Hi, we need a cordless tracked robot that cleans private swimming pools: floor, walls and waterline. Our dealers keep hearing from owners who are tired of untangling a supply cable. Many of them are older, so one person has to be able to lift it out by hand and empty it at the poolside. Plan on 30,000 a year. It's a mid-priced product: cost matters, but a leaking machine that comes back costs us more.

Targets: at most 450 mm long, 430 wide and 275 high, and at most 9 kg dry. It should run 2.5 hours on a charge, at 14.4 V and an average draw of 46 W, and charge from the 16.8 V, 3 A adapter we already buy (5.5 x 2.1 mm plug). It should drive at 0.15 m/s or faster, move at least 10 m³ of water an hour and keep back grit of 0.2 mm and up. It must hold at least 2 litres of dirt, up to 2 kg of wet leaves and sand, without losing it when it stops. Emptying it, and renewing whatever wears from scrubbing, must need no tools. It has to be IP68 at 3 m depth and live with chlorine, salt and sun. A mains version may share the tools later, so leave a closed-off place on top where a cable could enter.

We mould plastics and do the assembly ourselves. Around us are suppliers for tooling, machined, stamped and cast metal, extrusions, rubber, foam, circuit boards, motors and battery packs.

**Design reasoning**

## What the pool asks

- **Energy:** 46 W × 2.5 h = 115 Wh. At 14.4 V that is 8 Ah, with no reserve. Eight 21700 cells of 5 Ah give 10 Ah and 144 Wh, in a pack of 24 × 174 × 74 mm.
- **Depth:** 3 m of water is 0.03 MPa on every seal.
- **Walls:** the machine must weigh little in water, and something must press it on.
- **Lifting:** 8 kg of machine, 2 kg of dirt and about 2 kg of water put 120 N on the handle.

## Main choices

| Question | Chosen | Alternative | Why it loses |
|---|---|---|---|
| Where the jet goes | Up, through the top | Backward | Its 8 N would push along the wall and add no grip |
| Track drive | Pinion in a ring gear inside the rear wheel | Wheel on the motor shaft | 4 N m on an 8 mm D-shaft puts about 70 MPa on the flat of a 24 mm acetal hub; the pinion sees 21 MPa |
| Rear brushes | Second pinion in the same ring gear | Own motors | Two more motors and two more wet shaft seals |
| Dry parts | One sealed box | A housing for each motor and the pack | Still three shaft seals, plus more gaskets and wet cables |
| Track tension | Elastic track, fitted stretched | Corded track | Cords hardly stretch, so each side needs a sliding axle |
| Emptying | Basket lifted out under a lid | Door underneath | The owner must turn 8 kg over |

## Getting a grip on the wall

A 54 mm impeller at 2,800 rpm should move about 12 m³/h, an estimate to be tested. That is 3.3 l/s. The grille leaves about 13.7 cm² open, so the jet leaves at 2.4 m/s and pushes back with 3.3 × 2.4 = 8 N.

A closed rubber skirt rings 130 × 200 mm of floor and hangs to 4 to 5 mm above the soles. Water enters through about 30 cm², which the stream doesn't quite fill, at 1.3 m/s. The pressure drop of 0.8 kPa over 260 cm² adds roughly 21 N. Two strips 49.5 mm apart, with open ends, would enclose 99 cm² and add only 8 N, too little for the waterline. The drain flap lies inside the ring and still stays shut, as the pressure in the hull is lower yet.

Four foam floats displace about 0.75 litre, or 7 N, and leave an estimated 4 N of weight in water. Without them it would be 11 N, more than the jet's push. A 250 g stainless bar under the box keeps the weight low. Vents in the lid and rear fender let trapped air out.

The brush fins take up to about 5 N, which leaves 8 + 21 − 5 = 24 N on the tracks. Carrying 4 N then needs a friction of 0.17.

## One motor a side for a track and two brushes

The rear wheel has 42 track pitches of 10 mm, the front wheel 22. The front brush half turns with the front wheel. The rear half runs at pinion speed, 160 rpm, so it scrubs faster than the track rolls.

| Load at the rear wheel, allowing 0.1 N m per brush half | N m |
|---|---|
| Rear brush, 0.1 × 74/12 | 0.62 |
| Front brush, 0.1 × 42/22 | 0.19 |
| Half of 4 N at 67 mm | 0.13 |
| **Needed / rated / peak** | **0.94 / 1.9 / 4** |

Rated torque is 0.31 N m at the pinion, or 5.2 W from an 8 W gearmotor. The wheel makes 26 rpm, which gives 0.18 m/s.

At peak the teeth carry 4 / 0.0555 = 72 N. On a 15.5 mm face of module 1.5 that is about 72 / (15.5 × 1.5 × 0.3) = 10 MPa, under half of the 25 MPa or so that acetal teeth stand in long running. Their wear in gritty water is to be tested.

One side frame carries the wheel's stub and both pinion bushes, so a single moulding sets the gear centres. Track and gear load the stub with up to 140 N at about 32 mm. Its root, 24.3 mm outside and 18.6 inside, sees about 5 MPa. One round cup locates the frame on the tub. The other five are slots that point at it, so the two mouldings may shrink differently.

The track is stretched 0.9%, for about 30 N in each run. Its teeth run between a flange on the wheel and a separate outer ring, which goes on after the track.

## Dirt in, clean water out

Water lifts a flap in the intake throat, passes a 180 micron mesh and reaches the pump. When the pump stops the flap falls shut and keeps the dirt in. A second flap opens downward to drain the hull as it is lifted.

The basket's inside is about 161 cm² by 168 mm high. Less the throat, that is 2.5 litres. The lid shuts on a ledge, broken only at the hinges, the catch and two vents, and the deck laps under the shell, so that the pump draws almost wholly through the intake. The lid opens 108°, past its balance, and stays there.

## Keeping 3 m of water out

The box has a 3 mm silicone cord squeezed by 23% under 16 screws. Unribbed, its 3.6 mm cover would bow about 1.8 mm over the 80 mm between gasket lines; 8 mm ribs cut that to about 0.3 mm. The box's rear wall, as thick and about 103 mm high, has none and may bow roughly 2 mm; it needs ribs too, unless a calculation of the whole box clears it. Three 8 × 19 × 7 seals have their spring lips toward the water, which presses them on.

Switch, lamps and charging socket sit in a pod behind the front wall, closed with resin. One 6.4 mm cable runs from it to an IP68 plug on the box, held by two clips. There are no hoses, and no cable crosses a moving joint.

## Materials and processes

At 30,000 a year nearly everything is moulded; draft and shrinkage shape the fits.

| Pieces | Material | Process and what it asks |
|---|---|---|
| Shell, hull, band, deck, liner, side covers, rings, hub caps, grille, lid grip | ASA, for the sun | Injection; shut-off faces lean 3.5° |
| Tub, duct, brush cores, lamp baffle, basket and its handle | ABS | Injection; the basket over its mesh |
| Side frames, hinge arms | PBT-GF30, stiff when wet | Injection |
| Wheels, pinions, brush bushes, brush end plugs, wheel discs, hinge keepers | Acetal | Injection; brush bushes drilled to size |
| Wheel bushes | HDPE | Injection; taper matches the stub |
| Tracks, brush sleeves | TPU | Injection; tracks endless, sleeves with four slides |
| Box, cover, motor shims | PC-ABS | Injection; the bearing seat is bored |
| Lid, panel pod | PC | Injection |
| Impeller | PA6-GF30 | Injection, parted along the blades |
| Skirt and flaps; gasket, button, charging cap | EPDM; silicone | Pressed |
| Brush shafts; trim weight | Stainless 316 | Turned and milled; sawn, drilled, tapped |
| Deck cap | TPE | Injection; its bead is stripped |
| Floats | Foam | Moulded |
| Main and panel boards | FR4 | Etched and soldered |

Motors, pack, seals, the 608 bearing, plugs, pins and screws are bought.

## Assembly and service

1. Fit motors, seals, pack and board into the box and cover; close it, then add impeller and duct.
2. Fit skirt, drain flap, trim weight, box and basket to the tub.
3. Build the top, connect its plug, and screw it on from below.
4. Push on each side frame with its brushes, front wheel and brush pinion, then add drive pinion, rear wheel, track, rings, caps and cover.
5. Tighten the box's foot screws last, once the side frames have lined up its shafts.

For service, four screws, reached from below past the brush fins, free the top, and 16 open the box. The owner unhooks a brush sleeve along its seam. A raised boss on the deck has an 11 mm hole, plugged until a mains version needs it.

## Check against the brief

| Target | Verdict |
|---|---|
| 450 × 430 × 275 mm | Met: 408 × 386 × 246 |
| 9 kg | Not shown yet: 8 kg is a budget, and the pieces' masses are to be summed |
| Lifted out by one person | To be tested: up to 120 N on the handle |
| 2.5 h at 46 W | 46 W likely missed; 2.5 h to be tested, with energy for up to 57 W while the pack is new |
| Existing charger | Met if it limits its own current, which the buyer must confirm, as the board only switches the charge: 10 Ah at 3 A, 3.3 h plus the final taper |
| 0.15 m/s | Met: 0.18 |
| 10 m³/h | To be tested: about 12 |
| 0.2 mm grit | Met by the 180 micron mesh; what slips past the lid's gaps is to be tested |
| 2 litres | Met: 2.5 |
| 2 kg, nothing lost at a stop | To be tested |
| Emptying and renewal without tools | Met; hand forces to be tested |
| Walls and waterline | To be tested; the waterline needs a friction of 0.5 |
| IP68 at 3 m | To be tested, also with shaft seals worn by grit |
| Chlorine, salt, sun | To be tested, acetal in chlorine first; the PC lid and ABS tub need UV-stabilised grades |
| Cable entry | Met |
| Mid price | Not costed; tools, pieces and assembly must be priced before release |

Before release the first of these weak spots needs the buyer's answer and the second a trial; the other two stay open as well:

- **Run time:** the pump shaft takes 32 W and the tracks about 5 W. Staying at 46 W asks 80% from motors and electronics, which is a lot for small gearmotors. Cells of 4 Ah would leave no reserve for less. The 5 Ah cells are of the same size and cost more, but their 144 Wh last 2.5 h at up to 57 W, which asks only 65%. That holds for a new pack: worn to 80%, it is back at 115 Wh, or 46 W. Will the buyer accept a draw above 46 W, and must an aged pack still run 2.5 h?
- **Waterline:** every 0.1 litre that rises out of the water adds 1 N. The front brush's axle lies 43 mm behind the machine's tip, and bringing it to the surface adds about 8 N to the 4 N. At a friction of 0.6 these 12 N ask 20 N on the tracks. Skirts with open ends would leave 11 N there and let only 13 mm emerge; the closed one leaves 24 N, so that a friction of 12 / 24 = 0.5 is enough. The rear wheel then needs 0.62 + 0.19 + 0.40 = 1.2 N m; the rated 1.9 leaves 0.7 for friction in bushes, seal and track, which is to be measured. The suction is an estimate: grip, flow and draw are to be tested, and so is how well leaves pass under the closed lip.
- **Track:** a peak pull of 60 N just slackens the return run, and nothing takes up creep. The waterline's pull of (0.19 + 0.40) / 0.067 = 9 N needs only 4.5 of the 30 N in each run. How much the TPU keeps over its life is to be worked out; if too little, the track must be moulded shorter or the front axle made to slide.
- **Lid:** the catch holds 25 N, which means about 35 N at the grip. Older owners must try that; if it is too much, the catch needs less than its 1.2 mm under the lug, but must still hold more than the seal's 8 N.

design.py (build123d, millimetres) builds the pieces and their assembly, and ends with product, the parts list, where each made piece names the folder of its shop programs. Its other words: bodies: what moves as one, the first standing still; joins: how the copies of a body hold; joints: a tree, each at 0 in the pose drawn; after: joints that move first; holds_by: the pair that keeps a setting, or hand, or load; stops: copies that meet at the end of a range; couples: gears, screws, belts and cables; cables: drawn only; order: each copy with the way it comes from, and how far; show: about six seconds of the product at work; comes_out: pulls right out; in_place: wound, tied or threaded where it sits; limbs: a latch, tab or flap that bends as part of its piece; yearly: how many are made in a year; spec: the ratings, loads, sizes and flows of such a product; drives: what moves each axis; tools: tool points with their payload. Part 1 of 3:

FILE: design.py
"""Cordless tracked pool cleaner. x forward, y left, z up."""

import functools
import math

from build123d import *


wall = 2.5
draft = 0.7
shut_off = 3.5  # the lean of faces along which one half of a mould closes on the other
cove = 1.2  # radius of the inside corners between walls

# Running gear
rear_axle = (-140, 70)  # x, z
front_axle = (147, 39)
wheelbase = math.dist(rear_axle, front_axle)
rake = math.degrees(math.atan2(front_axle[1] - rear_axle[1], front_axle[0] - rear_axle[0]))
track_pitch, rear_teeth, front_teeth, track_teeth = 10, 42, 22, 90  # the pitch lies on the middle of the fitted track's band
track_y, track_width, track_base, track_rib, track_tooth, tooth_inset = 144.4, 42, 2.8, 3.2, 3.2, 3
rear_r, front_r = (teeth * track_pitch / math.tau - track_base / 2 for teeth in (rear_teeth, front_teeth))  # the wheels' lands
track_stretch = 1.3  # the track is drawn as moulded, so far inside the lands; fitted it is 0.9% longer, with 30 N in each run
track_r = (rear_r - track_stretch, front_r - track_stretch)
wheel_y, wheel_width, wheel_web = 145, 38.8, (24, 27)
rear_root, front_root = 60.6, 29.9  # of the grooves for the track's teeth
wheel_flange, ring_thick = 2, 2.5  # the track's teeth run between these two
rear_cap_r, front_cap_r = 56, 28.5
rear_crown, front_crown = (rear_cap_r, 6.5, 45), (front_cap_r, 5.5, 20.8)  # radius, rise, and where the scallops begin
rear_hook_r, front_hook_r = 47, 21.5
cap_slot = (21.9, 23.7, 3)  # in the front cap's scallops: from, to, half width
cap_catch = wheel_width + ring_thick - wheel_web[0] + 0.05
module, ring_teeth, pinion_teeth, shift, backlash = 1.5, 74, 12, 0.4, 0.3  # contact ratio 1.56, and 1.43 with the bushes' play taken up
gear_reach = module * (ring_teeth - pinion_teeth) / 2
brush_angle = 221.8  # of the rear brush, about the rear axle
drive_axle = (rear_axle[0] + gear_reach, rear_axle[1])
brush_axle = (rear_axle[0] + gear_reach * math.cos(math.radians(brush_angle)), rear_axle[1] + gear_reach * math.sin(math.radians(brush_angle)))
shaft_d, shaft_flat, shaft_y = 8, 3, 101.5
pinion_y, pinion_width, hub_floor = 145.5, 15.5, 2.5
front_shaft_length = wheel_y + wheel_web[1] - hub_floor - shaft_y
rear_shaft_length = pinion_y + pinion_width - hub_floor - shaft_y
flat_length, journal_length, tap_depth = 20, 23.5, 8
stub_d, stub_end, stub_bush_d, disc_pegs = 24, 55, 30, (-6.4, 6.4)
bush_d, play = 13, 0.2
bush_chamfer = (1.5, 1)  # width and depth: it keeps a bush's flange clear of the ring gear's teeth

# Brushes
brush_y, brush_length, disc_r, disc_thick = 4, 115, 29, 2.5
core_r, sleeve_r, fin_r, fin_rows, fin_flaps = 24.5, 27, 43, 16, 6
plug_catch, plug_cove, sleeve_grip = 12, 0.8, 0.5
seam_gap, seam_slot, seam_length, seam_barb = 1, 5.6, 90, 1.2
drive_floods, idle_floods = (11.5, 6, 4), (17, 5.5, 8)  # holes through which the cores fill and drain: radius, diameter, count
seam_turn = 180 / fin_rows  # the seam lies between two rows of fins
fin_stand = fin_r - front_axle[1]  # the fins reach so far below the tracks' soles, from which heights count

# Tub and side frames
tub_half, tub_floor, tub_wall = 123, 14, 3
tub_rear, tub_front, fender_r, fender_tip = -127, 101.6, 55, (122, 78.5)
fender_vents, fender_vent_d = [(-155, y) for y in (-84, -28, 28, 84)], 8  # just behind the hull's neck
frame_depth, frame_r, frame_bevel = 20, (63, 33), 4
frame_screws = [(-112, 32), (-104, 106), (-5, 82), (-5, 28), (88, 28), (88, 62)]  # x, z
frame_boss, frame_web = 12, 3.2
frame_datum, frame_clock = frame_screws[0], frame_screws[4]  # the boss that locates a frame, and the one that keeps it from turning
cup_d, cup_fit, cup_free, cup_travel = 14.4, 8.3, 8.9, 1.4  # outside, close and free bore, and the slots' extra length
cover_y, cover_depth, cover_r, cover_gap, cover_recess = 175, 12.5, (60.3, 28.5), 3, 5
cover_pegs = [(95, 25), (95, -25), (205, 0)]  # along and across the line of the axles
hull_screws = [(110, 85, 105), (110, -85, 105), (-140, 70, 131), (-140, -70, 131)]
intake_x, intake_size = 62, (26, 116)
skirt_xs, skirt_half = (-44, 86), 100  # the middle of the skirt's lip, which rings the intake and the drain
skirt_plugs = [(x, y) for x in skirt_xs for y in (-84, -28, 28, 84)] + [(x, y) for x in (0, 42) for y in (-skirt_half, skirt_half)]
drain_x, flap_size, flap_plugs, plug_d = -32, (37, 122), (-45, 0, 45), 3.6

# Upper body. A row: rear, front, half width, and its height as z at x = 0, slope and bend.
fullness, rear_fullness = 3.1, 0.25  # the plan's exponent, and what the rear corners have more
hull_rows = [(-178, 167.6, 142, 90, 0, 0), (-188, 168.3, 149.5, 121, -0.035, 0)]
lower_seam = (-194, 169.2, 154, 153, -0.07, 0)
upper_seam = (-193.4, 167.5, 153.3, 176, -0.052, 0)
shell_belly = (-191.6, 164.6, 151, 188.5, -0.059, 0)
shell_crease = (-187.5, 158, 146, 201, -0.066, 0)
shell_shoulder = (-179, 149, 136.5, 210.5, -0.066, -1)
shell_neck = (-174, 137.5, 127, 220, -0.078, -2.7)
shell_rim = (-169, 125, 118.5, 229, -0.1, -5)
deck_edge = (-157, 112, 109.5, 0, 0, 0)
handle_swell = {shell_shoulder: (-6, 5, 31.5, 34.5), shell_neck: (-4, 8, 31.5, 34.5), shell_rim: (12, 6, 26, 31.5)}  # forward, up, and the angles between which it fades
shell_wall, lip = 3, 3
band_lip = lip - 0.4  # leaves 0.7 under the shell for the mark of its gate
hull_foot = [(-150, 138), (-102, 138), (-30, 122), (190, 100)]  # x, z
hull_step, seam_notch = (6.5, 1.3), (30, 1)  # above the rear fender: height, depth; under the handle: width, height
neck = (-149.3, 121, 122.6)  # rear, front, half width
neck_bulge_d = 14
neck_ribs = [(-5, 123.6), (78, 123.6), (120.4, 109)]
bay = (-134.2, 103.8, 117)  # the hull's opening for box and basket
posts = [(126.5, 80, 181), (126.5, -80, 181), (-10, 131, 190), (-10, -131, 190), (-147, 104, 197), (-147, -104, 197)]
window_half, window_z, window_r = 71, (173, 207), 12
liner_screws = [(-169, 42, 217), (-169, -42, 217)]
dome_r, dome_top = 520, (-88, 235)
pump_x, outlet_r, plateau = -18, 29, (-68, 18, 41, 3)  # rear, front, half width, height
collar_z, grille_gate = 218.6, (pump_x + outlet_r - 3.4, 0)
grille_slit_xs, grille_key = (-5, 5), (1.8, 2.4, 3)  # the keys' width, reach and height
deck_boss, deck_boss_d, deck_boss_top = (-108, -71), 37, 233
lid_rear, lid_rear_r, lid_gap = -40, 700, 1
lid_ledge, rim_lap = 3, 1.7
lid_vent, lid_vent_d = (-18, 58), 3
well, well_floor, grip_foot = (29.5, 101, 57), 190, (211, -0.17)
grip_span, grip_half, grip_waist, grip_screws = (32, 96), 35.5, 29.5, (56, 80)
hinge, hinge_y, hinge_r, lid_swing = (-62, 218), 75, 28.5, 108
arm_stop = 8  # the open lid leans back past its balance, until the arms' legs stand so far above level and meet the deck's edge
hinge_screw_x, hinge_screw_y, arm_pad, arm_thick = -29.7, 9, 215.5, 6
keeper_x, keeper_z, keeper_thick = -74, 216, 4
catch_half, catch_x, catch_z, catch_barb, catch_ramp = 8, 107.6, 180, 1.5, 2.3
lug_lead = 7  # height of the slope that leads the catch past the deck's lug

# Front panel
button_at, button_d = (-60, 121), 27  # y, z
socket_at, cap_size, tether_z = (61, 119), (25, 34), 135
panes = [(-19, -7.2, 121.6, 128), (-5.8, 5.8, 121.6, 128), (7.2, 19, 121.6, 128), (-14.5, 14.5, 113.8, 120.2)]  # y0, y1, z0, z1
pod_x, pod_half, pod_z, pod_board_x, pod_divide = (130, 156.5), 72.5, (109.5, 136), 147, 45
pod_screws, panel_screws = [(120, 32), (120, -32)], [(-38, 122.5), (32, 122.5)]
button_face, button_skin, switch_height, switch_gap = 1.6, 3.2, 5, 1.2  # the face stands so far out of the hull
panel_board = (-69.5, 43.5, 112.2, 133.3)  # y0, y1, z0, z1
panel_pads = {"button": (-26, 129), "lamps": (-26, 116), "charge": (24, 122.5), "socket": (39.5, 122.5)}  # y, z
lamp_room, pane_wall = (19.4, 113.6, 128.4, 163.8), 1.2  # half width, z0, z1, front
cable_d, clip_thick, clip_reach = 6.4, 1.2, 9.5
jacket_end = (140, 22, 122.5)  # of the panel cable, bedded 13 long in the resin
cable_clips = [((20, 130, 134), -90), ((120, 64, 122), 180)]  # the top of each boss, and the way from it to the cable

# Sealed box, pump and basket
box_rear, box_front, box_half, nose_r = -118, -45, 100, 24
box_floor, box_top, box_wall, box_flange = 30, 137, 3.6, 14.5
gasket_d, gasket_room, gasket_line = 3, 2.3, 3.6
cover_z = box_top + gasket_room
cover_top = cover_z + box_wall
box_screws = [(x, side * y) for x, y in ((-128.5, 21), (-128.5, 63), (-123, 105), (-70, 110.5), (-40, 105), (-34.5, 68), (-24, 34.5), (12, 17)) for side in (1, -1)]
box_feet, box_foot_z = [(x, y) for x in (-106, -58) for y in (-80, 80)], 20
motor_y, motor_d, motor_length, motor_pcd, motor_seat = 97, 37, 62, 31, 103.5
pump_d, pump_length, pump_pcd = 42, 62, 35
motor_spigot = (12, 6)
seal_y, pump_bearing_z, pump_seal_z = 104, cover_z + 3, cover_z + 12
pump_seat_d, seal_seat_d, washer_thick = 21.95, 18.7, 1
battery_x, battery_size = -60.5, (24, 174, 74)
board_at, board_size, board_holes, board_z = (-82, 0), (62, 140), [(x, y) for x in (-26, 26) for y in (-65, 65)], cover_z - 9
board_plugs = {"battery": (-21, -6), "hall": (-21, 11.5), "pump": (-21, 26.25), "right": (-21, 47), "left": (-21, -37), "charge": (-21, -55), "panel": (-3, -63)}  # on the board
port_at, port_d, port_flat, port_ring = (-100, 84), 17, 7.1, (19, 1.5)  # for an SP17 socket, M17 x 1 with a flat, and its O-ring
port_groove, plug_turn, plug_elbow, plug_tail = 1.15, -60, 35, 36
duct_z, duct_r, duct_screw_r, duct_angles = (165, 216), 28.5, 34, (65, 180, 295)
impeller_z, impeller_r, blade_height, blade_twist, blade_width = 171, 27, 16, 85, 13
basket_rear, basket_front, basket_half, basket_floor, basket_top, basket_slope = -26, 103, 103.5, 22, 201, -0.2
basket_flange, basket_rib, mesh_thick, throat_top, seal_height = 5, 3.5, 0.3, 62, 2.2
handle_x, handle_y, handle_top, handle_side, rib_root = 54, 76, 182, 10, 0.8
float_z, float_size = (148, 186), (130, 26)
front_float = (139, 176), [(112, 104), (138, 104), (152, 75), (158, 35)]  # heights, and the left half of its plan
rear_float = (146, 169), [(-135.5, 116), (-157, 116), (-178, 80), (-184, 35)]
board_thick = 1.6
weight_at, weight_size, weight_holes = (-82, 0), (38.1, 130, 6.35), (-45, 45)

TURNS = (0, 8, 16, 22, 26, 28, 30, 31.5, 33, 34.5, 36, 39, 45, 52, 60, 70, 80, 90, 100, 110, 120, 128, 135, 142, 150, 160, 170)
TURNS = (*TURNS, 180, *(360 - t for t in TURNS[:0:-1]))
ALONG_X = Plane((0, 0, 0), x_dir=(0, 1, 0), z_dir=(1, 0, 0))  # y, z and x as a sketch's x, y and height
SIDES = (-1, 1)  # right, left


def tan(degrees):
    return math.tan(math.radians(degrees))


def polar(r, degrees, centre=(0, 0)):
    return centre[0] + r * math.cos(math.radians(degrees)), centre[1] + r * math.sin(math.radians(degrees))


def outline(*corners):
    """A face from corners (x, y) or (x, y, radius)."""
    points, stretches = [Vector(*c[:2]) for c in corners], []
    for k, (corner, p) in enumerate(zip(corners, points)):
        a, b = (points[k - 1] - p).normalized(), (points[(k + 1) % len(points)] - p).normalized()
        r, half = corner[2] if len(corner) > 2 else 0, math.radians(a.get_angle(b)) / 2
        back = r / math.tan(half)
        stretches.append((p + a * back, p + (a + b).normalized() * (r / math.sin(half) - r), p + b * back) if r else (p,))
    edges = [Edge.make_three_point_arc(*s) for s in stretches if len(s) > 1]
    edges += [Edge.make_line(s[-1], t[0]) for s, t in zip(stretches, stretches[1:] + stretches[:1]) if (s[-1] - t[0]).length > 1e-6]
    return facing_up(Face(Wire(edges)))


def contour(*points):
    """A face through points (x, y); a pair of points is an arc through the first to the second."""
    edges, here = [], points[0]
    for p in (*points[1:], points[0]):
        if isinstance(p[0], tuple):
            edges.append(Edge.make_three_point_arc(here, *p))
            p = p[1]
        elif math.dist(here, p) > 1e-6:
            edges.append(Edge.make_line(here, p))
        here = p
    return facing_up(Face(Wire(edges)))


def facing_up(face):
    return face if face.normal_at().Z > 0 else -face


def prism(face, z0, z1, angle=0):
    """The face drawn from z0 to z1, narrowing on its way by the draft angle."""
    rise = (0, 0, abs(z1 - z0))
    solid = Solid.extrude_taper(face, rise, angle) if angle else Solid.extrude(face, rise)
    return (solid if (z1 > z0) == (max(v.Z for v in solid.vertices()) > 1e-3) else solid.mirror(Plane.XY)).moved(Location((0, 0, z0)))


def block(x0, x1, y0, y1, z0, z1, r=0, angle=draft):
    """A box of that plan at z0, narrowing toward z1; with a negative angle it widens."""
    (x0, x1), (y0, y1) = sorted((x0, x1)), sorted((y0, y1))
    if angle < 0:
        g = abs(z1 - z0) * tan(-angle)
        return block(x0 - g, x1 + g, y0 - g, y1 + g, z1, z0, r and r + g, -angle)
    return prism(outline((x0, y0, r), (x1, y0, r), (x1, y1, r), (x0, y1, r)), z0, z1, angle)


def cone(at, d, z0, z1, angle=draft):
    """A round boss or pin of diameter d at z0, narrowing toward z1; with a negative angle it widens."""
    plane, h = Plane((*at[:2], z0), x_dir=(1, 0, 0), z_dir=(0, 0, z1 - z0)), abs(z1 - z0)
    return Solid.make_cone(d / 2, d / 2 - h * tan(angle), h, plane) if angle else Solid.make_cylinder(d / 2, h, plane)


def rod(at, d, z0, z1):
    return cone(at, d, z0, z1, 0)


def across(face, y0, y1):
    """A side view (x, z) drawn across from y0 to y1."""
    return prism(face, -y1, -y0).rotate(Axis.X, 90)


def forward(solid):
    """A solid sketched in (y, z), with its height along x."""
    return solid.moved(ALONG_X.location)


def turned(*points):
    """A solid of revolution about z from a contour in (r, z)."""
    return Solid.revolve(contour(*points).rotate(Axis.X, 90), 360, Axis.Z)


def around(solid, count, start=0):
    return [solid.rotate(Axis.Z, start + 360 * k / count) for k in range(count)]


def joined(body, *features, r=cove):
    """The body with these features on it, their roots rounded."""
    whole = body.fuse(*features)
    return whole.fillet(r, new_edges(body, *features, combined=whole))


def level_edges(part, z):
    """The edges of the level faces at that height."""
    return part.faces().filter_by(Plane.XY).filter_by_position(Axis.Z, z - 0.01, z + 0.01).edges()


def is_nook(part, edge):
    """Whether the edge is an inside corner: three of the four ways across it lead into the piece."""
    across_it = Plane(edge @ 0.5, x_dir=(edge % 0.5).cross(Vector(0, 0, 1)), z_dir=edge % 0.5)
    return sum(part.is_inside(across_it.from_local_coords(polar(0.4, a))) for a in (45, 135, 225, 315)) > 2


def blunt(solid, end, r=cove):
    """With the edges of its lowest (0) or highest (-1) face rounded."""
    return solid.fillet(r, solid.faces().sort_by(Axis.Z)[end].edges())


def slot(at, toward, d, travel, z0, z1, angle=draft):
    """A slot of width d at z0 that points toward a place, narrowing toward z1."""
    r, half = d / 2, travel / 2
    plan = contour((-half, -r), (half, -r), ((half + r, 0), (half, r)), (-half, r), ((-half - r, 0), (-half, -r)))
    return prism(plan, z0, z1, angle).moved(Location(at, math.degrees(math.atan2(toward[1] - at[1], toward[0] - at[0]))))


def d_shape(d, z0, z1):
    """A drafted bore of diameter d at z1, with the shafts' flat toward +x."""
    d += 2 * (z1 - z0) * tan(0.55)
    flat = shaft_flat + (d - shaft_d) / 2
    half = math.sqrt(d * d / 4 - flat * flat)
    return prism(contour((flat, half), ((-d / 2, 0), (flat, -half))), z0, z1, 0.55)


def pillar(at, foot, top):
    """A hollow screw tower with a flat top: its outside, and what is cored from below."""
    return cone(at, 12.4, top, foot, -draft), cone(at, 8, top - wall, foot - 12, -draft).fuse(rod(at, 3.9, top - wall - 1, top + 1))


def pilot(at, z0, z1, screw=3.5):
    """The cored hole for a thread-forming screw, with its lead-in."""
    way = math.copysign(1, z1 - z0)
    r = 0.41 * screw
    return turned((0, z0 - way), (r + 0.4, z0 - way), (r + 0.4, z0), (r, z0 + 0.6 * way), (r - abs(z1 - z0) * tan(0.55), z1), (0, z1)).moved(Location((*at[:2], 0)))


def barb_tip(catch, barb=1.0):
    return catch - 0.1 + barb * tan(30)


def hook_sides(width, catch, angle):
    """What lies between a hook's two sides, which lean by that angle."""
    foot, top = (width / 2 + (catch - z) * tan(angle) for z in (-1, catch + 5))
    return forward(prism(outline((-foot, -1), (foot, -1), (top, catch + 5), (-top, catch + 5)), -10, 15))


def hook(width, thick, catch, barb=1.0, angle=shut_off):
    """A snap hook that stands on z = 0 with its barb toward +x, and the window below the barb through which the mould forms it.

    The barb holds on a ramp, so that a coin prises the piece off unbroken.
    """
    lean, tip = catch * tan(0.55), barb_tip(catch, barb)
    side = outline((-thick - 2 * lean, -0.5), (-lean, -0.5), (0, catch - 0.1), (barb, tip), (barb, tip + 0.4), (-0.5, catch + 3.9), (0.1 - thick, catch + 3.9))
    half = width / 2 + catch * tan(angle) + 0.2
    return across(side, -width, width) & hook_sides(width, catch, angle), block(-lean, barb + lean + catch / 7, -half, half, 0.01, -9, angle=-1)


def height(row, x):
    return row[3] + row[4] * x + row[5] * (x / 100) ** 2


def plan_point(row, turn, inset=0):
    """The point of a row at that angle from the rear."""
    c, s = -math.cos(math.radians(turn)), math.sin(math.radians(turn))
    power = fullness + (c < 0) * rear_fullness * min(max(row[2] - shell_rim[2], 0) / 30, 1)
    r = (abs(c) ** power + abs(s) ** power) ** (-1 / power)
    return (row[0] + row[1]) / 2 + ((row[1] - row[0]) / 2 - inset) * r * c, (row[2] - inset) * r * s


def dome_z(x, y):
    return dome_top[1] - dome_r + math.sqrt(dome_r**2 - (x - dome_top[0]) ** 2 - y * y)


def ring(row, inset=0, lift=0, z=None, swell=0):
    """A closed curve round the body. z: level at that height. swell: with the handle's bulge, and so much of its rise."""
    points = []
    for turn in TURNS:
        x, y = plan_point(row, turn, inset)
        if row == deck_edge:
            h = dome_z(*plan_point(row, turn))
        else:
            h = height(row, plan_point(row, turn)[0] if row[5] else x)
        if swell and row in handle_swell:
            ahead, up, full, gone = handle_swell[row]
            f = min(max((gone - min(turn, 360 - turn)) / (gone - full), 0), 1)
            f = f * f * (3 - 2 * f)
            x, h = x + ahead * f, h + up * f * swell
        points.append((x, y, h + lift if z is None else z))
    return Wire([Edge.make_spline(points, periodic=True, parameters=[*TURNS, 360])])


def skin(first, *steps, hollow=False):
    """A solid through rings: straight to a single ring, smoothly through a list. Hollow, it closes on itself; else its ends are flat."""
    faces, here = [], first
    for step in (*steps, first) if hollow else steps:
        run = step if isinstance(step, list) else [step]
        faces += Shell.make_loft([here, *run], ruled=len(run) == 1).faces()
        here = run[-1]
    solid = Solid(Shell(faces if hollow else [*faces, Face(first), Face(here)]))
    return solid if solid.volume > 0 else Solid(solid.wrapped.Reversed())


def dome(lift=0):
    """The ball on which deck and lid lie."""
    return Solid.make_sphere(dome_r + lift, Plane((dome_top[0], 0, dome_top[1] - dome_r), x_dir=(0, 0, -1), z_dir=(0, 1, 0)))


def on_dome(edges, lift):
    """Those that lie on the ball."""
    centre = Vector(dome_top[0], 0, dome_top[1] - dome_r)
    return [e for e in edges if all(abs((e @ t - centre).length - dome_r - lift) < 0.01 for t in (0.2, 0.5, 0.8))]


def below(z, slope=0):
    """All that lies under the plane z + slope * x."""
    return across(outline((-400, -200), (400, -200), (400, z + 400 * slope), (-400, z - 400 * slope)), -400, 400)


def wedge(u, v=0):
    """From along and across the line of the axles to (x, z)."""
    return polar(v, rake + 90, polar(u, rake, rear_axle))


def belt_line(r0, r1):
    """The outline round both axles, in the line of the axles."""
    a = math.degrees(math.acos((r0 - r1) / wheelbase))
    far = (wheelbase, 0)
    return contour(polar(r0, a), ((-r0, 0), polar(r0, -a)), polar(r1, -a, far), ((wheelbase + r1, 0), polar(r1, a, far)))


ON_WEDGE = Location((*rear_axle, 0), (0, 0, rake))


# ---- Upper body


def hull_shape(inset):
    """The hull's side wall as a solid that runs past the seam."""
    return skin(ring(hull_rows[0], inset, -inset), [ring(hull_rows[1], inset), ring(lower_seam, inset)], ring(lower_seam, inset - 0.1, 8))


def over_foot(lift):
    """All above the hull's underside, which clears the rear fender and the tracks."""
    r = fender_r + 1.5 + lift
    (x0, z0), *rest = hull_foot
    line = [(x0 - 0.6 * lift, z0 + lift), *((x, z + lift) for x, z in rest)]
    side = contour((-230, 75), polar(r, 175, rear_axle), (polar(r, 150, rear_axle), polar(r, 118, rear_axle)), *line, (190, 260), (-230, 260))
    return across(side, -200, 200)


def tub_top(lift=0):
    """All under the tub's upper edge."""
    r = fender_r + lift
    tip = polar(r, 170, rear_axle)
    side = contour((-260, -60), (-260, tip[1]), tip, (polar(r, 125, rear_axle), polar(r, 79, rear_axle)), (fender_tip[0], fender_tip[1] + lift), (200, fender_tip[1] + lift), (200, -60))
    return across(side, -200, 200)


def handle_window():
    (z0, z1), h = window_z, window_half
    return forward(prism(outline((-h + 0.6, z0, window_r), (h - 0.6, z0, window_r), (h + 0.3, 186), (h - 0.6, z1, window_r), (-h + 0.6, z1, window_r), (-h - 0.3, 186)), -260, -172))


def neck_plan(inset):
    rear, front, half = neck[0] + inset, neck[1] - inset, neck[2] - inset
    return outline((rear, -half, 12 - inset), (front, -half, 22 - inset), (front, half, 22 - inset), (rear, half, 12 - inset))


def hull_room(inset, lift):
    return hull_shape(inset) & over_foot(lift)


def hull_bay(grow):
    return block(bay[0] - grow, bay[1] + grow, -bay[2] - grow, bay[2] + grow, 95, 150, 8 + grow, -1)


def panel_holes():
    holes = [rod(button_at, button_d + 0.4, 158, 175), rod(socket_at, 17.6, 158, 175), rod((socket_at[0], tether_z), 3, 158, 175)]
    holes += [block(y0 - 0.15, y1 + 0.15, z0 - 0.15, z1 + 0.15, 160, 175, 0.6, 0) for y0, y1, z0, z1 in panes]
    return [forward(h) for h in holes]


def make_hull():
    with BuildPart() as hull:
        add(skin(ring(hull_rows[0]), [ring(hull_rows[1]), ring(lower_seam, 0, -0.6)], ring(lower_seam, 0.6), ring(lower_seam, 1.7), ring(lower_seam, 1.8, lip)))
        add(over_foot(0), mode=Mode.INTERSECT)
        # Frame round the lamps
        frame = outline((-23, 131, 2), (-23, 118, 1), (-19.5, 118), (-19.5, 110.5, 2), (19.5, 110.5, 2), (19.5, 118), (23, 118, 1), (23, 131, 2))
        add(forward(prism(frame, 167.5, 175)), mode=Mode.SUBTRACT)
        # Step above the rear fender
        add(on_side(rod(rear_axle, 2 * (fender_r + 1.5 + hull_step[0]), -200, 200), -1).cut(hull_shape(hull_step[1])), mode=Mode.SUBTRACT)
        # Neck that stands on the tub, with its stiffening columns
        # Its inside bulges round the bores of the two rear towers, so that the pump draws no unfiltered water there
        inside = prism(neck_plan(2), 70, 141, 0.5).cut(*(cone(p, neck_bulge_d, 142, 69) for p in posts[4:]))
        collar = prism(neck_plan(0), 140, 70, 0.5).cut(inside, tub_top(), over_foot(1.4))
        add(collar)
        fillet(hull.edges(Select.NEW), cove)
        add([cone((x, side * y), 4, 120 - 0.1 * x, 107 - 0.2 * x, 1) for x, y in neck_ribs for side in SIDES])
        room = hull_room(shell_wall, 2.8).solid()
        add(room.fillet(1.5, [e for e in room.edges().filter_by(GeomType.BSPLINE) if (e @ 0.5).Z < 142 and e.length < 700]), mode=Mode.SUBTRACT)
        add(hull_bay(0), mode=Mode.SUBTRACT)
        # Towers for the shell's screws, bosses for the tub's, the panel's and the cable clips', rests for the floats
        towers = [pillar(p, 95, p[2]) for p in posts]
        bosses = [cone(p, 7.6, pod_z[1] - 2, 100, -draft) for p in pod_screws] + [cone(p, 7.6, p[2], 100, -draft) for p, _ in cable_clips]
        rests = [block(x - 0.7, x + 0.7, side * 124, side * 136, float_z[0], 110, angle=-draft) for x in (-55, 40) for side in SIDES]
        add([s & over_foot(1.4) for s in [t for t, _ in towers] + bosses])
        fillet(hull.edges(Select.NEW), cove)
        add([s & over_foot(1.4) for s in rests])
        for p in hull_screws:
            add(cone(p, 8, p[2] + 7, p[2]).fuse(cone(p, 8, p[2] + 7, p[2] + 14.5)))
        add([block(neck[0] + 1, x - 3, y - 0.9, y + 0.9, z + 8, z + 0.5) for x, y, z in hull_screws[2:]])
        add([bore for _, bore in towers], mode=Mode.SUBTRACT)
        add([pilot(p, p[2], p[2] + 12.5) for p in hull_screws] + [pilot(p, pod_z[1] - 2, 111) for p in pod_screws] + [pilot(p, p[2], p[2] - 12) for p, _ in cable_clips], mode=Mode.SUBTRACT)
        add(panel_holes(), mode=Mode.SUBTRACT)
    return hull.part


def band_notch():
    z = height(lower_seam, lower_seam[0])
    return block(lower_seam[0] - 3, lower_seam[0] + 2, -seam_notch[0] / 2, seam_notch[0] / 2, z - 2, z + seam_notch[1])


def make_band():
    with BuildPart() as band:
        add(skin(ring(lower_seam), ring(upper_seam), ring(upper_seam, 1.7), ring(upper_seam, 1.8, band_lip), ring(upper_seam, shell_wall + 0.2, band_lip),
                 ring(lower_seam, shell_wall + 0.05, lip + 0.3), ring(lower_seam, 1.5, lip + 0.3), ring(lower_seam, 1.45), hollow=True))
        add([handle_window(), band_notch()], mode=Mode.SUBTRACT)
    return band.part


def shell_inside(f):
    """Rings from the rim down to the seam, f of the way through the shell's wall."""
    upper = [ring(row, 1.8 * f, -2.1 * f, swell=1) for row in (shell_neck, shell_shoulder)]
    return [*upper, ring(shell_crease, 2.6 * f, -1.3 * f)], [ring(shell_belly, 2.9 * f, -0.5 * f), ring(upper_seam, 3.2 * f, (lip + 0.3) * f)]


def shell_core(f):
    """The room under the shell, reaching f of the way back from its outer face."""
    upper, lower = shell_inside(f)
    return skin(ring(shell_rim, 60, z=228), ring(shell_rim, 0.5, -0.4, swell=1), ring(shell_rim, -1, -0.6 - 3 * f, swell=1), upper, [lower[0], ring(upper_seam, 1.2, lip + 0.6)], ring(upper_seam, 0.7, -6))


def make_shell():
    with BuildPart() as shell:
        upper, lower = shell_inside(1)
        add(skin(ring(upper_seam), [ring(shell_belly), ring(shell_crease)], [ring(row, swell=1) for row in (shell_shoulder, shell_neck, shell_rim)],
                 ring(shell_rim, -0.15, -7.5, swell=0.4), ring(shell_rim, -1.9, -7.5, swell=0.4), ring(shell_rim, -2.2, -4.6, swell=1.2), upper, lower,
                 ring(upper_seam, 1.5, lip + 0.3), ring(upper_seam, 1.45), hollow=True))
        add(handle_window(), mode=Mode.SUBTRACT)
        # Bosses for the hull's towers and the handle liner
        feet = [(x, y, z + wall) for x, y, z in posts] + liner_screws
        room = shell_core(0.5)
        add([cone(p, 7.2, p[2], 245, -draft) & room for p in feet])
        room = shell_core(1)
        add([pilot(p, p[2], p[2] + 24) & room for p in feet], mode=Mode.SUBTRACT)
    return shell.part


def liner_plan(inset):
    half, front = window_half - 0.7 - inset, -157.6 - inset
    return outline((-179.4 - 4 * inset, -half), (-184.8 - 4 * inset, -22, 150), (-184.8 - 4 * inset, 22, 150), (-179.4 - 4 * inset, half), (front + 6, half, 11 - inset), (front, 20, 150), (front, -20, 150), (front + 6, -half, 11 - inset))


def liner_opening():
    return block(-220, -165.7, -80, 80, window_z[1] + 2.2, 260, angle=-shut_off)


def make_handle_liner():
    z = window_z[1]
    with BuildPart() as liner:
        add(prism(liner_plan(0), z + 19, z, 1))
        add(prism(liner_plan(2.2), z + 20, z + 2.2, 1), mode=Mode.SUBTRACT)
        add([liner_opening(), *(block(-170, -150, s * 66, s * 80, z + 17.3, z + 25, angle=0) for s in SIDES)], mode=Mode.SUBTRACT)
        for p in liner_screws:
            tower, bore = pillar(p, z + 1, p[2])
            add(tower)
            add(bore, mode=Mode.SUBTRACT)
        fillet([e for e in level_edges(liner, z + 2.2) if is_nook(liner.part, e)], cove)
    return liner.part


def plateau_plan(grow):
    rear, front, half = plateau[0] - grow, plateau[1] + grow, plateau[2] + grow
    return outline((rear, -half, 12 + grow), (front, -half, 39 + grow), (front, half, 39 + grow), (rear, half, 12 + grow))


def deck_prism(inset):
    return prism(facing_up(Face(ring(deck_edge, inset, z=0))), 165, 250)


def ahead_of_seam(grow):
    return rod((lid_rear + lid_rear_r, 0), 2 * (lid_rear_r + grow), 160, 255)


def ledge_band(inset, grow):
    """All round the lid's opening, from inset inside its edge to grow behind the seam and the plateau's wall."""
    opening = (deck_prism(inset) & ahead_of_seam(-inset)).cut(prism(plateau_plan(inset), 160, 255))
    return (deck_prism(-1) & ahead_of_seam(grow)).cut(prism(plateau_plan(-grow), 160, 255), opening)


def over_ledge():
    return ahead_of_seam(0.2).cut(prism(plateau_plan(0.3), 215, 245, 1), dome(-wall - 0.1))


def ledge_gaps():
    """The ways of the hinge arms, and a vent at each of the ledge's highest corners for the air under the deck."""
    spans = [(-45, hinge_y, 4.6), (hinge[0] + hinge_r - 1.5, hinge_y, hinge_screw_y + 4), (-45, plateau[2] + lid_ledge + 3, 2)]
    return [block(x, -20, s * y - half, s * y + half, 200, 240, angle=0) for x, y, half in spans for s in SIDES]


def scoop(grow):
    """The hand's way in at the rear window and out on top."""
    x, z, r, roll, h = -138 + grow, window_z[0] - grow, 16 + grow, 9 - grow, window_half + grow
    side = outline((-260, z), (x - 4, z, r), (x + 1, 233 - grow, roll), (x + 22, 237 - grow), (x + 22, 260), (-260, 260))
    end = outline((-h + 0.6, z, window_r + grow), (h - 0.6, z, window_r + grow), (h + 0.6, 262), (-h - 0.6, 262))
    return across(side, -90, 90) & forward(prism(end, -270, -100))


def scoop_room():
    """What band and shell leave free for the scoop's walls."""
    low = skin(ring(upper_seam, 3.3, -22), ring(upper_seam, 3.7, 3), ring(shell_belly, 3.4), ring(shell_crease, 3.1, -1.3))
    return low.fuse(across(outline((-174, 205), (-174, 212.5), (-164, 220.5), (-161.2, 220.5), (-161, 223.5), (-120, 223.5), (-120, 205)), -80, 80))


def ear_place(post):
    """Where an ear hangs from the deck's rim: its origin on the rim's line, x toward the post; and the post's distance."""
    near = min((plan_point(shell_rim, k / 4) for k in range(1440)), key=lambda p: math.dist(p, post[:2]))
    angle = math.degrees(math.atan2(post[1] - near[1], post[0] - near[0]))
    return Location((*near, 0), (0, 0, angle)), math.dist(near, post[:2]), height(shell_rim, near[0])


def ear_side(x0, x1, foot, top):
    """Between two faces that lean outward on their way down."""
    lean = (top - foot) * tan(0.55)
    return across(outline((x0, top), (x0 + lean, foot), (x1 + lean, foot), (x1, top)), -10, 10)


def under_rim(x, drop):
    """All that lies so far under the rim's slope at x."""
    slope = height(shell_rim, x + 0.5) - height(shell_rim, x - 0.5)
    return below(height(shell_rim, x) - drop - slope * x, slope)


def ear_flanks(post, rim):
    """What lies between the two sides of an ear's strap."""
    return block(-9, 30, -5.5, 5.5, post[2], rim, angle=-shut_off)


def catch_sides():
    """What lies between the two sides of the lid's catch, and of its lug on the deck."""
    return block(catch_x - 3, catch_x + 8, -catch_half + 0.8, catch_half - 0.8, catch_z - 4, 200, angle=-shut_off)


def make_deck():
    with BuildPart() as deck:
        # Deck with the outlet's plateau and the raised boss
        add(deck_prism(-1.8).cut(ahead_of_seam(0.2)) & dome())
        raised, boss = (prism(plateau_plan(0.3), 215, 245, 1) & dome(plateau[3])).solid(), cone(deck_boss, deck_boss_d, deck_boss_top, 220, -3)
        add([raised.fillet(1.8, raised.faces().filter_by(GeomType.SPHERE).edges()), boss.fillet(1.5, boss.faces().sort_by(Axis.Z)[-1].edges())])
        add([dome(-wall), prism(plateau_plan(-2.2), 214, 245, 1) & dome(plateau[3] - wall), blunt(cone(deck_boss, deck_boss_d - 5, deck_boss_top - wall, 215, -3), -1)], mode=Mode.SUBTRACT)
        add(rod(deck_boss, 11, 220, 240), mode=Mode.SUBTRACT)
        # Inner rim; its foot laps under the shell's edge, except above the ears
        add(skin(ring(shell_rim, 0.45), ring(shell_rim, 0.33, -7.6), ring(shell_rim, -rim_lap, -7.6), ring(shell_rim, -rim_lap - 0.05, -9.6), ring(shell_rim, 2.35, -9.6), ring(shell_rim, 2.5, -6),
                 [ring(shell_rim, 2.65, -5.6), ring(shell_rim, 3, -5.45), ring(shell_rim, 3.35, -5.6), ring(shell_rim, 3.55, -5.9)],
                 ring(deck_edge, -3, -2.2), ring(deck_edge, -2.3, -9), ring(deck_edge, -0.15, -9), ring(deck_edge, 0, -1), ring(shell_rim, 2), hollow=True))
        # Scoop under the handle
        add(scoop(wall) & scoop_room())
        add(scoop(wall) & block(-146.3, -110, -90, 90, 200, 240, angle=0) & dome(-1))
        add(scoop(wall) & across(outline((-156.2, 215), (-156, 230), (-145.2, 225.3), (-145.2, 215)), -80, 80))
        add(scoop(0), mode=Mode.SUBTRACT)
        # Outlet collar, in which the grille snaps
        add(cone((pump_x, 0), 2 * outlet_r + 4.4, collar_z, 245, -draft) & dome(plateau[3] - 1))
        fillet(on_dome(deck.edges(Select.NEW), plateau[3] - wall), 1)
        add(cone((pump_x, 0), 2 * outlet_r + 0.25, collar_z - 1, 245, -0.6), mode=Mode.SUBTRACT)
        # Keys that stand in the grille's slits and hold it against the impeller's swirl
        width, reach, high = grille_key
        add([block(pump_x + x - width / 2, pump_x + x + width / 2, s * (outlet_r - reach), s * (outlet_r + 0.8), collar_z, collar_z + high, angle=shut_off) for x in grille_slit_xs for s in SIDES])
        # Ledge all round on which the lid shuts, so that the pump draws through the intake and not round the lid
        ledge = (ledge_band(lid_ledge, 1.8) & dome(-1)).cut(over_ledge())
        add(ledge.cut(dome(-wall - 2.1), *ledge_gaps(), block(100, 120, -catch_half - 0.8, catch_half + 0.8, 170, 210, angle=0)))
        for lift, r, over in ((-wall, 1, 100), (-wall - 2.1, 1, 100), (0, 1, 30), (-wall - 0.1, 0.6, 30), (plateau[3] - wall, 1, 30)):
            fillet([e for e in on_dome(deck.edges(), lift) if e.length > over and is_nook(deck.part, e)], r)
        # Lug for the lid's catch: its slope bends the tongue back as the lid is shut
        x, z, edge = catch_x + 0.3, catch_z + 2, deck_edge[1]
        lug = outline((x, z), (x + 1.6, z - 2.45), (x + 2.4, z - 2.45), (edge + 2, z + lug_lead / 2), (edge + 2.15, z + lug_lead), (edge + 0.3, z + lug_lead), (x, z + 0.4))
        add(across(lug, -10, 10) & catch_sides())
        # Ears that the shell's screws clamp
        for post in posts:
            place, reach, rim = ear_place(post)
            add((ear_side(-0.3, 4, rim - 16, rim - 3) & ear_flanks(post, rim)).moved(place), mode=Mode.SUBTRACT)
            strap = ear_side(-1.6, 0.7, post[2], rim - 5) & ear_flanks(post, rim)
            ear = strap.fuse(prism(outline((0, -5.4), (reach + 5, -5.4, 4), (reach + 5, 5.4, 4), (0, 5.4)), post[2], post[2] + wall))
            add(ear.cut(rod((reach, 0), 3.9, post[2] - 1, post[2] + 4)).moved(place) & under_rim(place.position.X, 8.2))
        # Cheeks for the lid's hinge pins, the inner ones run on as ribs to the edge that stops the lid; bosses for the keepers
        for y in (-hinge_y, hinge_y):
            cheeks = [block(hinge[0] - 6, hinge[0] + reach, y + s * a, y + s * b, keeper_z, 240, angle=-0.55) for s in SIDES for a, b, reach in ((4.6, 6.2, 23), (10.4, 11.8, 6))]
            bosses = [cone((keeper_x, y + s * 7), 6.4, keeper_z, 240, -draft) for s in SIDES]
            add([s & dome(-1) for s in cheeks + bosses])
            add(block(hinge[0] - 2.05, hinge[0] + 2.05, y - 8, y + 8, hinge[1] + 2.05, 210, angle=-0.55), mode=Mode.SUBTRACT)
            add([pilot((keeper_x, y + s * 7), keeper_z, keeper_z + 9.6, 2.9) for s in SIDES], mode=Mode.SUBTRACT)
    return deck.part


def make_deck_cap():
    with BuildPart() as cap:
        add([cone((0, 0), 22, 0, 2.2, 10), cone((0, 0), 17.5, 2.2, 9.5, 2), rod((0, 0), 11, -3, 0), cone((0, 0), 12.2, -wall - 0.1, -wall - 2.6, 20)])
        add(around(cone((9.6, 0), 3.4, 2.2, 10, -2), 12), mode=Mode.SUBTRACT)
        add(cone((0, 0), 8, -6, 7.3), mode=Mode.SUBTRACT)
    return cap.part


def basket_corners(inset):
    """The corners of the basket's flange, which is notched round the pump: place, outward direction, and the angle turned there."""
    nose, side, sweep_r, cut, bevel = plateau[1] + lid_ledge + 0.6, plateau[2] + lid_ledge + 0.6, 74, 20.5, 8
    left = [polar(sweep_r, a, (basket_front - sweep_r, basket_half - sweep_r)) for a in (0, 30, 60, 90)]
    left += [(basket_rear + bevel, basket_half), (basket_rear, basket_half - bevel), (basket_rear, side + bevel), (basket_rear + bevel, side + 0.5), (nose - cut, side), (nose, side - cut)]
    points = [Vector(x, y) for x, y in left] + [Vector(x, -y) for x, y in left[::-1]]
    for k, p in enumerate(points):
        a, b = (p - points[k - 1]).normalized(), (points[(k + 1) % len(points)] - p).normalized()
        turn, out = math.degrees(math.atan2(a.cross(b).Z, a.dot(b))), (a + b).cross(Vector(0, 0, 1)).normalized()
        yield p - out * (inset / math.cos(math.radians(turn / 2))), out, turn


def basket_plan(inset):
    return outline(*((p.X, p.Y, 11 - inset if turn > 0 else 1 + inset) for p, _, turn in basket_corners(inset)))


def well_shape(grow):
    return block(well[0] + 2 - grow, well[1] - 2 + grow, -well[2] + 2 - grow, well[2] - 2 + grow, well_floor - grow, 240, 12 + grow, -4)


def make_lid():
    with BuildPart() as lid:
        add(deck_prism(lid_gap) & ahead_of_seam(-lid_gap))
        add(dome(), mode=Mode.INTERSECT)
        add([dome(-wall), prism(plateau_plan(lid_gap + 0.2), 180, 250)], mode=Mode.SUBTRACT)
        # Rib that closes the basket
        rib = prism(basket_plan(1.2), 230, 175, 0.55).cut(prism(basket_plan(3.3), 174, 231, 0.55).fuse(prism(basket_plan(3.9), 174, 231)), below(basket_top + seal_height, basket_slope))
        plate = lid.part
        add(joined(plate, rib & dome(-1)))
        # Finger well
        add(joined(plate, well_shape(wall) & dome(-1)))
        add([blunt(well_shape(0), 0), *(rod((x, 0), 3.9, 180, 195) for x in grip_screws)], mode=Mode.SUBTRACT)
        # Vents at the highest points inside the rib let the air out of the basket; they lie on the dirty side of the mesh
        add([cone((lid_vent[0], s * lid_vent[1]), lid_vent_d, 220, 235, -1) for s in SIDES], mode=Mode.SUBTRACT)
        # Catch, 1.2 deep under the deck's lug: its ramp holds about 25 N against the seal's 8, and a pull on the grip lets it go
        x, z = catch_x, catch_z
        tongue = outline((x - 1.7, 195.5), (x - 1, z - 3.5), (x - 0.2, z - 3.5), (x + catch_barb, z - 0.5), (x + catch_barb, z), (x, z + catch_ramp), (x - 0.1, 195.5))
        add(block(x - 0.1, x + 5, -10, 10, 188, 200, angle=0) & catch_sides(), mode=Mode.SUBTRACT)
        add(across(tongue, -10, 10) & catch_sides())
        # Bosses for the hinge arms
        spots = [(hinge_screw_x, a * hinge_y + b * hinge_screw_y) for a in SIDES for b in SIDES]
        add([cone(p, 7, arm_pad, 240, -draft) & dome(-1) for p in spots])
        add([pilot(p, arm_pad, dome_z(*p) - 1.8, 2.9) for p in spots], mode=Mode.SUBTRACT)
    return lid.part


def grip_plan(inset):
    (x0, x1), half, waist = grip_span, grip_half - inset, grip_waist - inset
    x0, x1 = x0 + inset + 0.4, x1 - inset
    return contour((x0, -half), (((x0 + x1) / 2, -waist), (x1, -half)), (x1, half), (((x0 + x1) / 2, waist), (x0, half)))


def make_lid_grip():
    with BuildPart() as grip:
        add(prism(grip_plan(0), 194, 230, 1))
        add(dome(0.8), mode=Mode.INTERSECT)
        fillet(grip.faces().filter_by(GeomType.SPHERE).edges(), 0.8)
        room = (prism(grip_plan(2.4), 193, 230, 1) & dome(-1.6)).solid()
        add([room.fillet(cove, room.edges() - room.faces().sort_by(Axis.Z)[0].edges()), below(*grip_foot)], mode=Mode.SUBTRACT)
        add([cone((x, 0), 7.2, well_floor, 230, -draft) & dome(-0.5) for x in grip_screws])
        fillet(grip.edges(Select.NEW), cove)
        add([pilot((x, 0), well_floor, dome_z(x, 0) - 2.4) for x in grip_screws], mode=Mode.SUBTRACT)
    return grip.part


def make_hinge_arm():
    """Gooseneck about its pin; z runs along the pin."""
    r0, r1, pad = hinge_r, hinge_r + arm_thick, arm_pad - hinge[1]
    x, lean = hinge_screw_x - hinge[0], arm_stop - lid_swing
    leg = lambda u, v: polar(v, lean + 90, polar(u, lean))  # along the straight leg, and across it
    with BuildPart() as arm:
        neck_side = contour(polar(r0, -7), polar(r1, -7), (polar(r1, -45), leg(r1 - 0.25, 1.9 - arm_thick)), leg(0, 1.9 - arm_thick), leg(0, 1.9), leg(r0 - 0.07, 1.9), (polar(r0, -45), polar(r0, -7)))
        add([prism(neck_side, 0, s * 4, draft) for s in SIDES] + [cone((0, 0), 8.6, 0, s * 4) for s in SIDES])
        add([block(r0, x + 4, pad - arm_thick - 0.06, pad + 0.06, 0, s * (hinge_screw_y + 3), angle=0.55) for s in SIDES])
        add([block(x - 1.55, x + 1.55, pad - arm_thick - 1, pad + 1, s * (hinge_screw_y - 1.55), s * 15, angle=-1) for s in SIDES], mode=Mode.SUBTRACT)
        add(rod((0, 0), 4.2, -5, 5), mode=Mode.SUBTRACT)
        # Neck and pad are cored from both sides
        g0, g1 = r0 + 1.9, r1 - 1.9
        groove = contour(polar(g0, -20), polar(g1, -20), (polar(g1, -50), leg(g1, -2.2)), leg(6, -2.2), leg(6, 0), leg(g0, 0), (polar(g0, -50), polar(g0, -20)))
        add([prism(groove, s * 4.1, s * 1.4) for s in SIDES], mode=Mode.SUBTRACT)
        add([block(x - 1.4, x + 1.4, pad - arm_thick + 1.8, pad - 1.8, s * 8, s * 1.4) for s in SIDES], mode=Mode.SUBTRACT)
    return arm.part


def make_hinge_keeper():
    x = keeper_x - hinge[0]
    with BuildPart() as keeper:
        with BuildSketch():
            add(outline((x - 4, -12, 3), (6, -12, 1), (6, -4.6, 1), (-5.5, -4.6, 1), (-5.5, 4.6, 1), (6, 4.6, 1), (6, 12, 1), (x - 4, 12, 3)))
            with Locations((x, -7), (x, 7)):
                Circle(1.6, mode=Mode.SUBTRACT)
        extrude(amount=keeper_thick, taper=1)
    return keeper.part


def grille_slits(s):
    return [block(pump_x + x - 0.5, pump_x + x + 0.5, s * 25.5, s * 31, 231, duct_z[1] - 1, angle=-shut_off) for x in grille_slit_xs]

def make_grille():
    at, foot, slats = (pump_x, 0), duct_z[1], 5
    with BuildPart() as grille:
        add(cone(at, 2 * outlet_r + 0.2, 240, foot, 0.6))
        add([cone(at, 2 * outlet_r - 4.6, foot + 4, z, -0.6) for z in (foot, 241)], mode=Mode.SUBTRACT)
        bars = [block(pump_x - 30, pump_x + 30, y - 1.6, y + 1.6, foot + 4, 241, angle=0.55) for y in (9.2 * (k - (slats - 1) / 2) for k in range(slats))]
        vanes = [block(pump_x + x - 0.8, pump_x + x + 0.8, -reach, reach, foot + 4, 241, angle=0.55) & dome(-1.5) for x, reach in ((-13, 30), (0, 19), (13, 30))]
        add([b & rod(at, 2 * outlet_r - 2, foot, 242) for b in bars + vanes])
        add(dome(plateau[3] + 0.8), mode=Mode.INTERSECT)
        # Pad for the gate, whose mark stands free in the duct's bore
        add(cone(grille_gate, 3, foot + 4.5, foot, 2))
        # Two tongues with barbs
        for s in SIDES:
            add(grille_slits(s), mode=Mode.SUBTRACT)
            barb = outline((s * 28, foot + 0.3), (s * 28.7, foot + 0.3), (s * 29.7, collar_z - 0.6), (s * 29.7, collar_z - 0.1), (s * 28, collar_z - 0.1))
            add(forward(prism(barb, pump_x - 3, pump_x + 3)))
    return grille.part


def float_hole(post, foot):
    """5% under the tower's size."""
    return cone(post, 11.7 + 2 * (post[2] - foot) * tan(draft), foot, post[2])


def make_float():
    """Closed-cell foam, pushed over one of the hull's side towers."""
    length, width = float_size
    with BuildPart() as body:
        add(block(-length / 2, length / 2, -width / 2, width / 2, 0, float_z[1] - float_z[0], 8, 1.5))
        fillet(body.faces().sort_by(Axis.Z)[-1].edges(), 3)
        add(float_hole(posts[2], float_z[0]).moved(Location((-posts[2][0], -posts[2][1], -float_z[0]))), mode=Mode.SUBTRACT)
    return body.part


def end_float(heights, half, towers):
    """Closed-cell foam across one end of the hull, pushed over two of its towers."""
    with BuildPart() as body:
        add(prism(outline(*((x, y, 5) for x, y in half), *((x, -y, 5) for x, y in half[::-1])), *heights, 1.5))
        fillet(body.faces().sort_by(Axis.Z)[-1].edges(), 2)
        add([float_hole(p, heights[0]) for p in towers], mode=Mode.SUBTRACT)
    return body.part


def make_front_float():
    return end_float(*front_float, posts[:2])


def make_rear_float():
    return end_float(*rear_float, posts[4:])


# ---- Front panel


def panel_face(y):
    """The plane that touches the hull's front at y: its z points out of the wall."""
    a, b = (hull_rows[1][1] - hull_rows[1][0]) / 2, hull_rows[1][2] + 0.7
    x = lambda v: hull_rows[1][1] + 0.2 - a + a * (1 - (abs(v) / b) ** fullness) ** (1 / fullness)
    return Plane((x(y), y, 0), x_dir=(x(y + 0.5) - x(y - 0.5), 1, 0), z_dir=(1, x(y - 0.5) - x(y + 0.5), 0))


def behind_panel(y, lift):
    return block(-40, 40, 90, 150, lift, lift - 40, angle=0).moved(panel_face(y).location)


def behind_button(depth):
    """All that lies so far behind the button's face, with its height along x."""
    return behind_panel(button_at[0], button_face - depth).moved(ALONG_X.location.inverse())


def pod_room(inset):
    return block(-pod_half + inset, pod_half - inset, pod_z[0] + inset, pod_z[1] - inset, pod_x[0], pod_x[1] - inset * 1.25, 3 - inset, 0.55)


def pod_hollow():
    return blunt(pod_room(2), -1, 0.7)


def pane_room(pane, inset, x0, x1):
    y0, y1, z0, z1 = pane
    return block(y0 + inset, y1 - inset, z0 + inset, z1 - inset, x0, x1, 0.5, 0.55)


def make_lamp_baffle():
    """A black cell for each lamp, from the board to its pane."""
    (half, low, high, lamp_x), edge = lamp_room, pane_wall + 0.1
    cells = [(max(y0, edge - half), min(y1, half - edge), z0, high - edge) for y0, y1, z0, _ in panes[:3]] + [(edge - half, half - edge, low + edge, panes[3][3])]
    with BuildPart() as baffle:
        add(block(-half + 0.1, half - 0.1, low + 0.1, high - 0.1, pod_board_x, lamp_x - 0.05, 0.5, 0.55))
        add([pane_room(cell, 0, pod_board_x, lamp_x) for cell in cells], mode=Mode.SUBTRACT)
    return baffle.part


def make_panel_pod():
    """Holds lamps, switch and socket dry behind the hull's front; sketched in (y, z), with its height along x."""
    (back, front), (half, low, high, lamp_x) = pod_x, lamp_room
    with BuildPart() as pod:
        add(pod_room(0))
        add([block(-21, 21, 112, 130, front - 1, 165, 1.5), cone(button_at, 22.2, front - 1, 175) & behind_button(button_skin), cone(socket_at, 17.2, front - 1, 162.6)])
        add([block(*pane, 165, 168.2, 0.5, 1) for pane in panes])
        add([block(y - 6, y + 6, pod_z[1] - 2.08, pod_z[1] + 0.06, back, x - 4.5, angle=0.55) for x, y in pod_screws])
        add([pod_hollow(), cone(button_at, 18.4, front, 175, -draft), rod(button_at, 12, front - 4, front + 1), cone(socket_at, 13, front, 164, -0.55), rod(socket_at, 8.2, front - 4, front + 1)], mode=Mode.SUBTRACT)
        add([block(y - 1.95, y + 1.95, pod_z[1] - 3, pod_z[1] + 1, x + 1.95, x - 6, angle=-1) for x, y in pod_screws], mode=Mode.SUBTRACT)
        # Wall between the board's room and the socket's, and the board's bosses
        add(block(pod_divide - 0.9, pod_divide + 0.9, pod_z[0] + 1, pod_z[1] - 1, front - 2, pod_board_x - board_thick))
        # The board lies on a ledge all round, which keeps the resin out of the switch's room
        y0, y1, z0, z1 = panel_board
        ledge = block(-pod_half + 1, pod_divide, pod_z[0] + 1, pod_z[1] - 1, pod_board_x, front - 2.5, 2, 0)
        add(ledge.cut(blunt(block(y0 + 0.9, y1 - 0.9, z0 + 0.9, z1 - 0.9, pod_board_x, front - 2.5, 2, 0.55), -1, 1)))
        add([block(-half, half, low, high, front - 4, lamp_x, 0.5), *(pane_room(pane, pane_wall, lamp_x - 1, 167) for pane in panes)], mode=Mode.SUBTRACT)
        add([cone(p, 6.4, front - 2, pod_board_x) for p in panel_screws])
        add([pilot(p, pod_board_x, pod_board_x + 8.4, 2.9) for p in panel_screws], mode=Mode.SUBTRACT)
    return pod.part


def make_button():
    """Silicone cap of 60 Shore A, stretched over the pod's tube and caught behind the hull's wall; its stem works the switch.

    Its skin rests on the tube's end, so that a finger presses the switch and the water of a deep pool doesn't.
    """
    inner = ALONG_X.location.inverse()
    with BuildPart() as button:
        add(rod(button_at, button_d, pod_x[1], 175) & behind_button(0))
        fillet(button.faces().sort_by(Axis.Z)[-1].edges(), 1)
        add((rod(button_at, button_d + 1.6, pod_x[1], 175) & behind_panel(button_at[0], -3.7).moved(inner)))
        add(rod(button_at, 21.2, pod_x[1] - 1, 175) & behind_button(button_skin), mode=Mode.SUBTRACT)
        add(cone(button_at, 5.6, 165, pod_board_x + switch_height + switch_gap, 2))
    return button.part


def make_charging_cap():
    """Silicone flap with a plug for the socket's tube, a tether stud above and a pull tab below."""
    (y, z), (w, h) = socket_at, cap_size
    inner = ALONG_X.location.inverse()
    with BuildPart() as cap:
        add(block(y - w / 2, y + w / 2, z - h / 2 - 3, z + h / 2 - 3, 155, 180, 4, 0) & behind_panel(y, 3.6).moved(inner))
        fillet(cap.faces().sort_by(Axis.Z)[-1].edges(), 1)
        add(block(y - 6, y + 6, z + h / 2 - 4, tether_z + 2.6, 155, 180, 1, 0) & behind_panel(y, 2.2).moved(inner))
        add(behind_panel(y, 0.5).moved(inner), mode=Mode.SUBTRACT)
        add(block(y - 8, y + 8, z - h / 2 - 3.5, z - h / 2 - 0.5, 166.8, 177, 1.2, 1))
        add([block(y - 6.5, y + 6.5, z - h / 2 - 1, z - h / 2 + 0.1, x, x + 1, angle=0) for x in (171.5, 173.5, 175.5)])
        add([rod(socket_at, 13.9, 159, 167), rod((y, tether_z), 3, 161, 166.5), cone((y, tether_z), 4.4, 161.9, 159, 18)])
        add(rod(socket_at, 8.5, 158, 164.5), mode=Mode.SUBTRACT)
    return cap.part


def board_blank(x0, x1, y0, y1, holes, r):
    with BuildPart() as board:
        with BuildSketch():
            add(outline((x0, y0, r), (x1, y0, r), (x1, y1, r), (x0, y1, r)))
            with Locations(*holes):
                Circle(1.6, mode=Mode.SUBTRACT)
        extrude(amount=board_thick)
    return board.part


def make_panel_board():
    y0, y1, z0, z1 = panel_board
    mid = panel_screws[0][1]
    return board_blank(y0, y1, z0 - mid, z1 - mid, [(y, 0) for y, _ in panel_screws], 1.5)


def make_main_board():
    w, h = board_size
    return board_blank(-w / 2, w / 2, -h / 2, h / 2, board_holes, 3)


def make_potting():
    """Resin poured into the pod behind the board and round the socket; it beds the cable's jacket and its fanned-out cores."""
    level = pod_board_x - board_thick
    with BuildPart() as resin:
        add(pod_room(2) & block(-90, 90, 100, 150, pod_x[0] + 1, level, angle=0))
        add(pod_hollow() & block(pod_divide + 1, 90, 100, 150, level, pod_x[1], angle=0))
        nut = prism(outline(*(polar(7.6, a, socket_at) for a in range(0, 360, 60))), pod_x[1] - wall - 4.05, pod_x[1])
        socket = [rod(socket_at, 6.6, pod_x[1] - 13.1, pod_x[1]), rod(socket_at, 8.1, pod_x[1] - 8.1, pod_x[1]), nut]
        add([rod(p, 5.6, level, level - 2.5) for p in panel_screws] + socket, mode=Mode.SUBTRACT)
    return resin.part


# ---- Chassis


def tub_bay(grow):
    return block(tub_rear + tub_wall - grow, tub_front - 2.8 + grow, -tub_half + 3.4 - grow, tub_half - 3.4 + grow, tub_floor + tub_wall - grow, 140, 4 + grow, -0.55)


def shaft_slot():
    x, z = drive_axle
    return across(outline((x - 7, z - 7, 6), (x + 7, z - 7, 6), (x + 8.5, 150), (x - 8.5, 150)), -tub_half - 1, tub_half + 1)


def on_side(solid, side):
    """A solid sketched in (x, z), with its height outward on that side."""
    solid = solid.rotate(Axis.X, 90)
    return solid if side < 0 else solid.mirror(Plane.XZ)


def throat(grow, z0, z1):
    """The inside of the basket's throat, grown."""
    w, length = intake_size
    return block(intake_x - w / 2 - 7 - grow, intake_x + w / 2 + 2.6 + grow, -length / 2 - 2.6 - grow, length / 2 + 2.6 + grow, z0, z1, 5 + grow, 0.6)


def intake_room(grow):
    return blunt(throat(grow - 0.9, tub_floor - 1, basket_floor - 2.2 + grow), -1).fuse(throat(grow - 2.5, tub_floor, 34.2 - grow / 5))
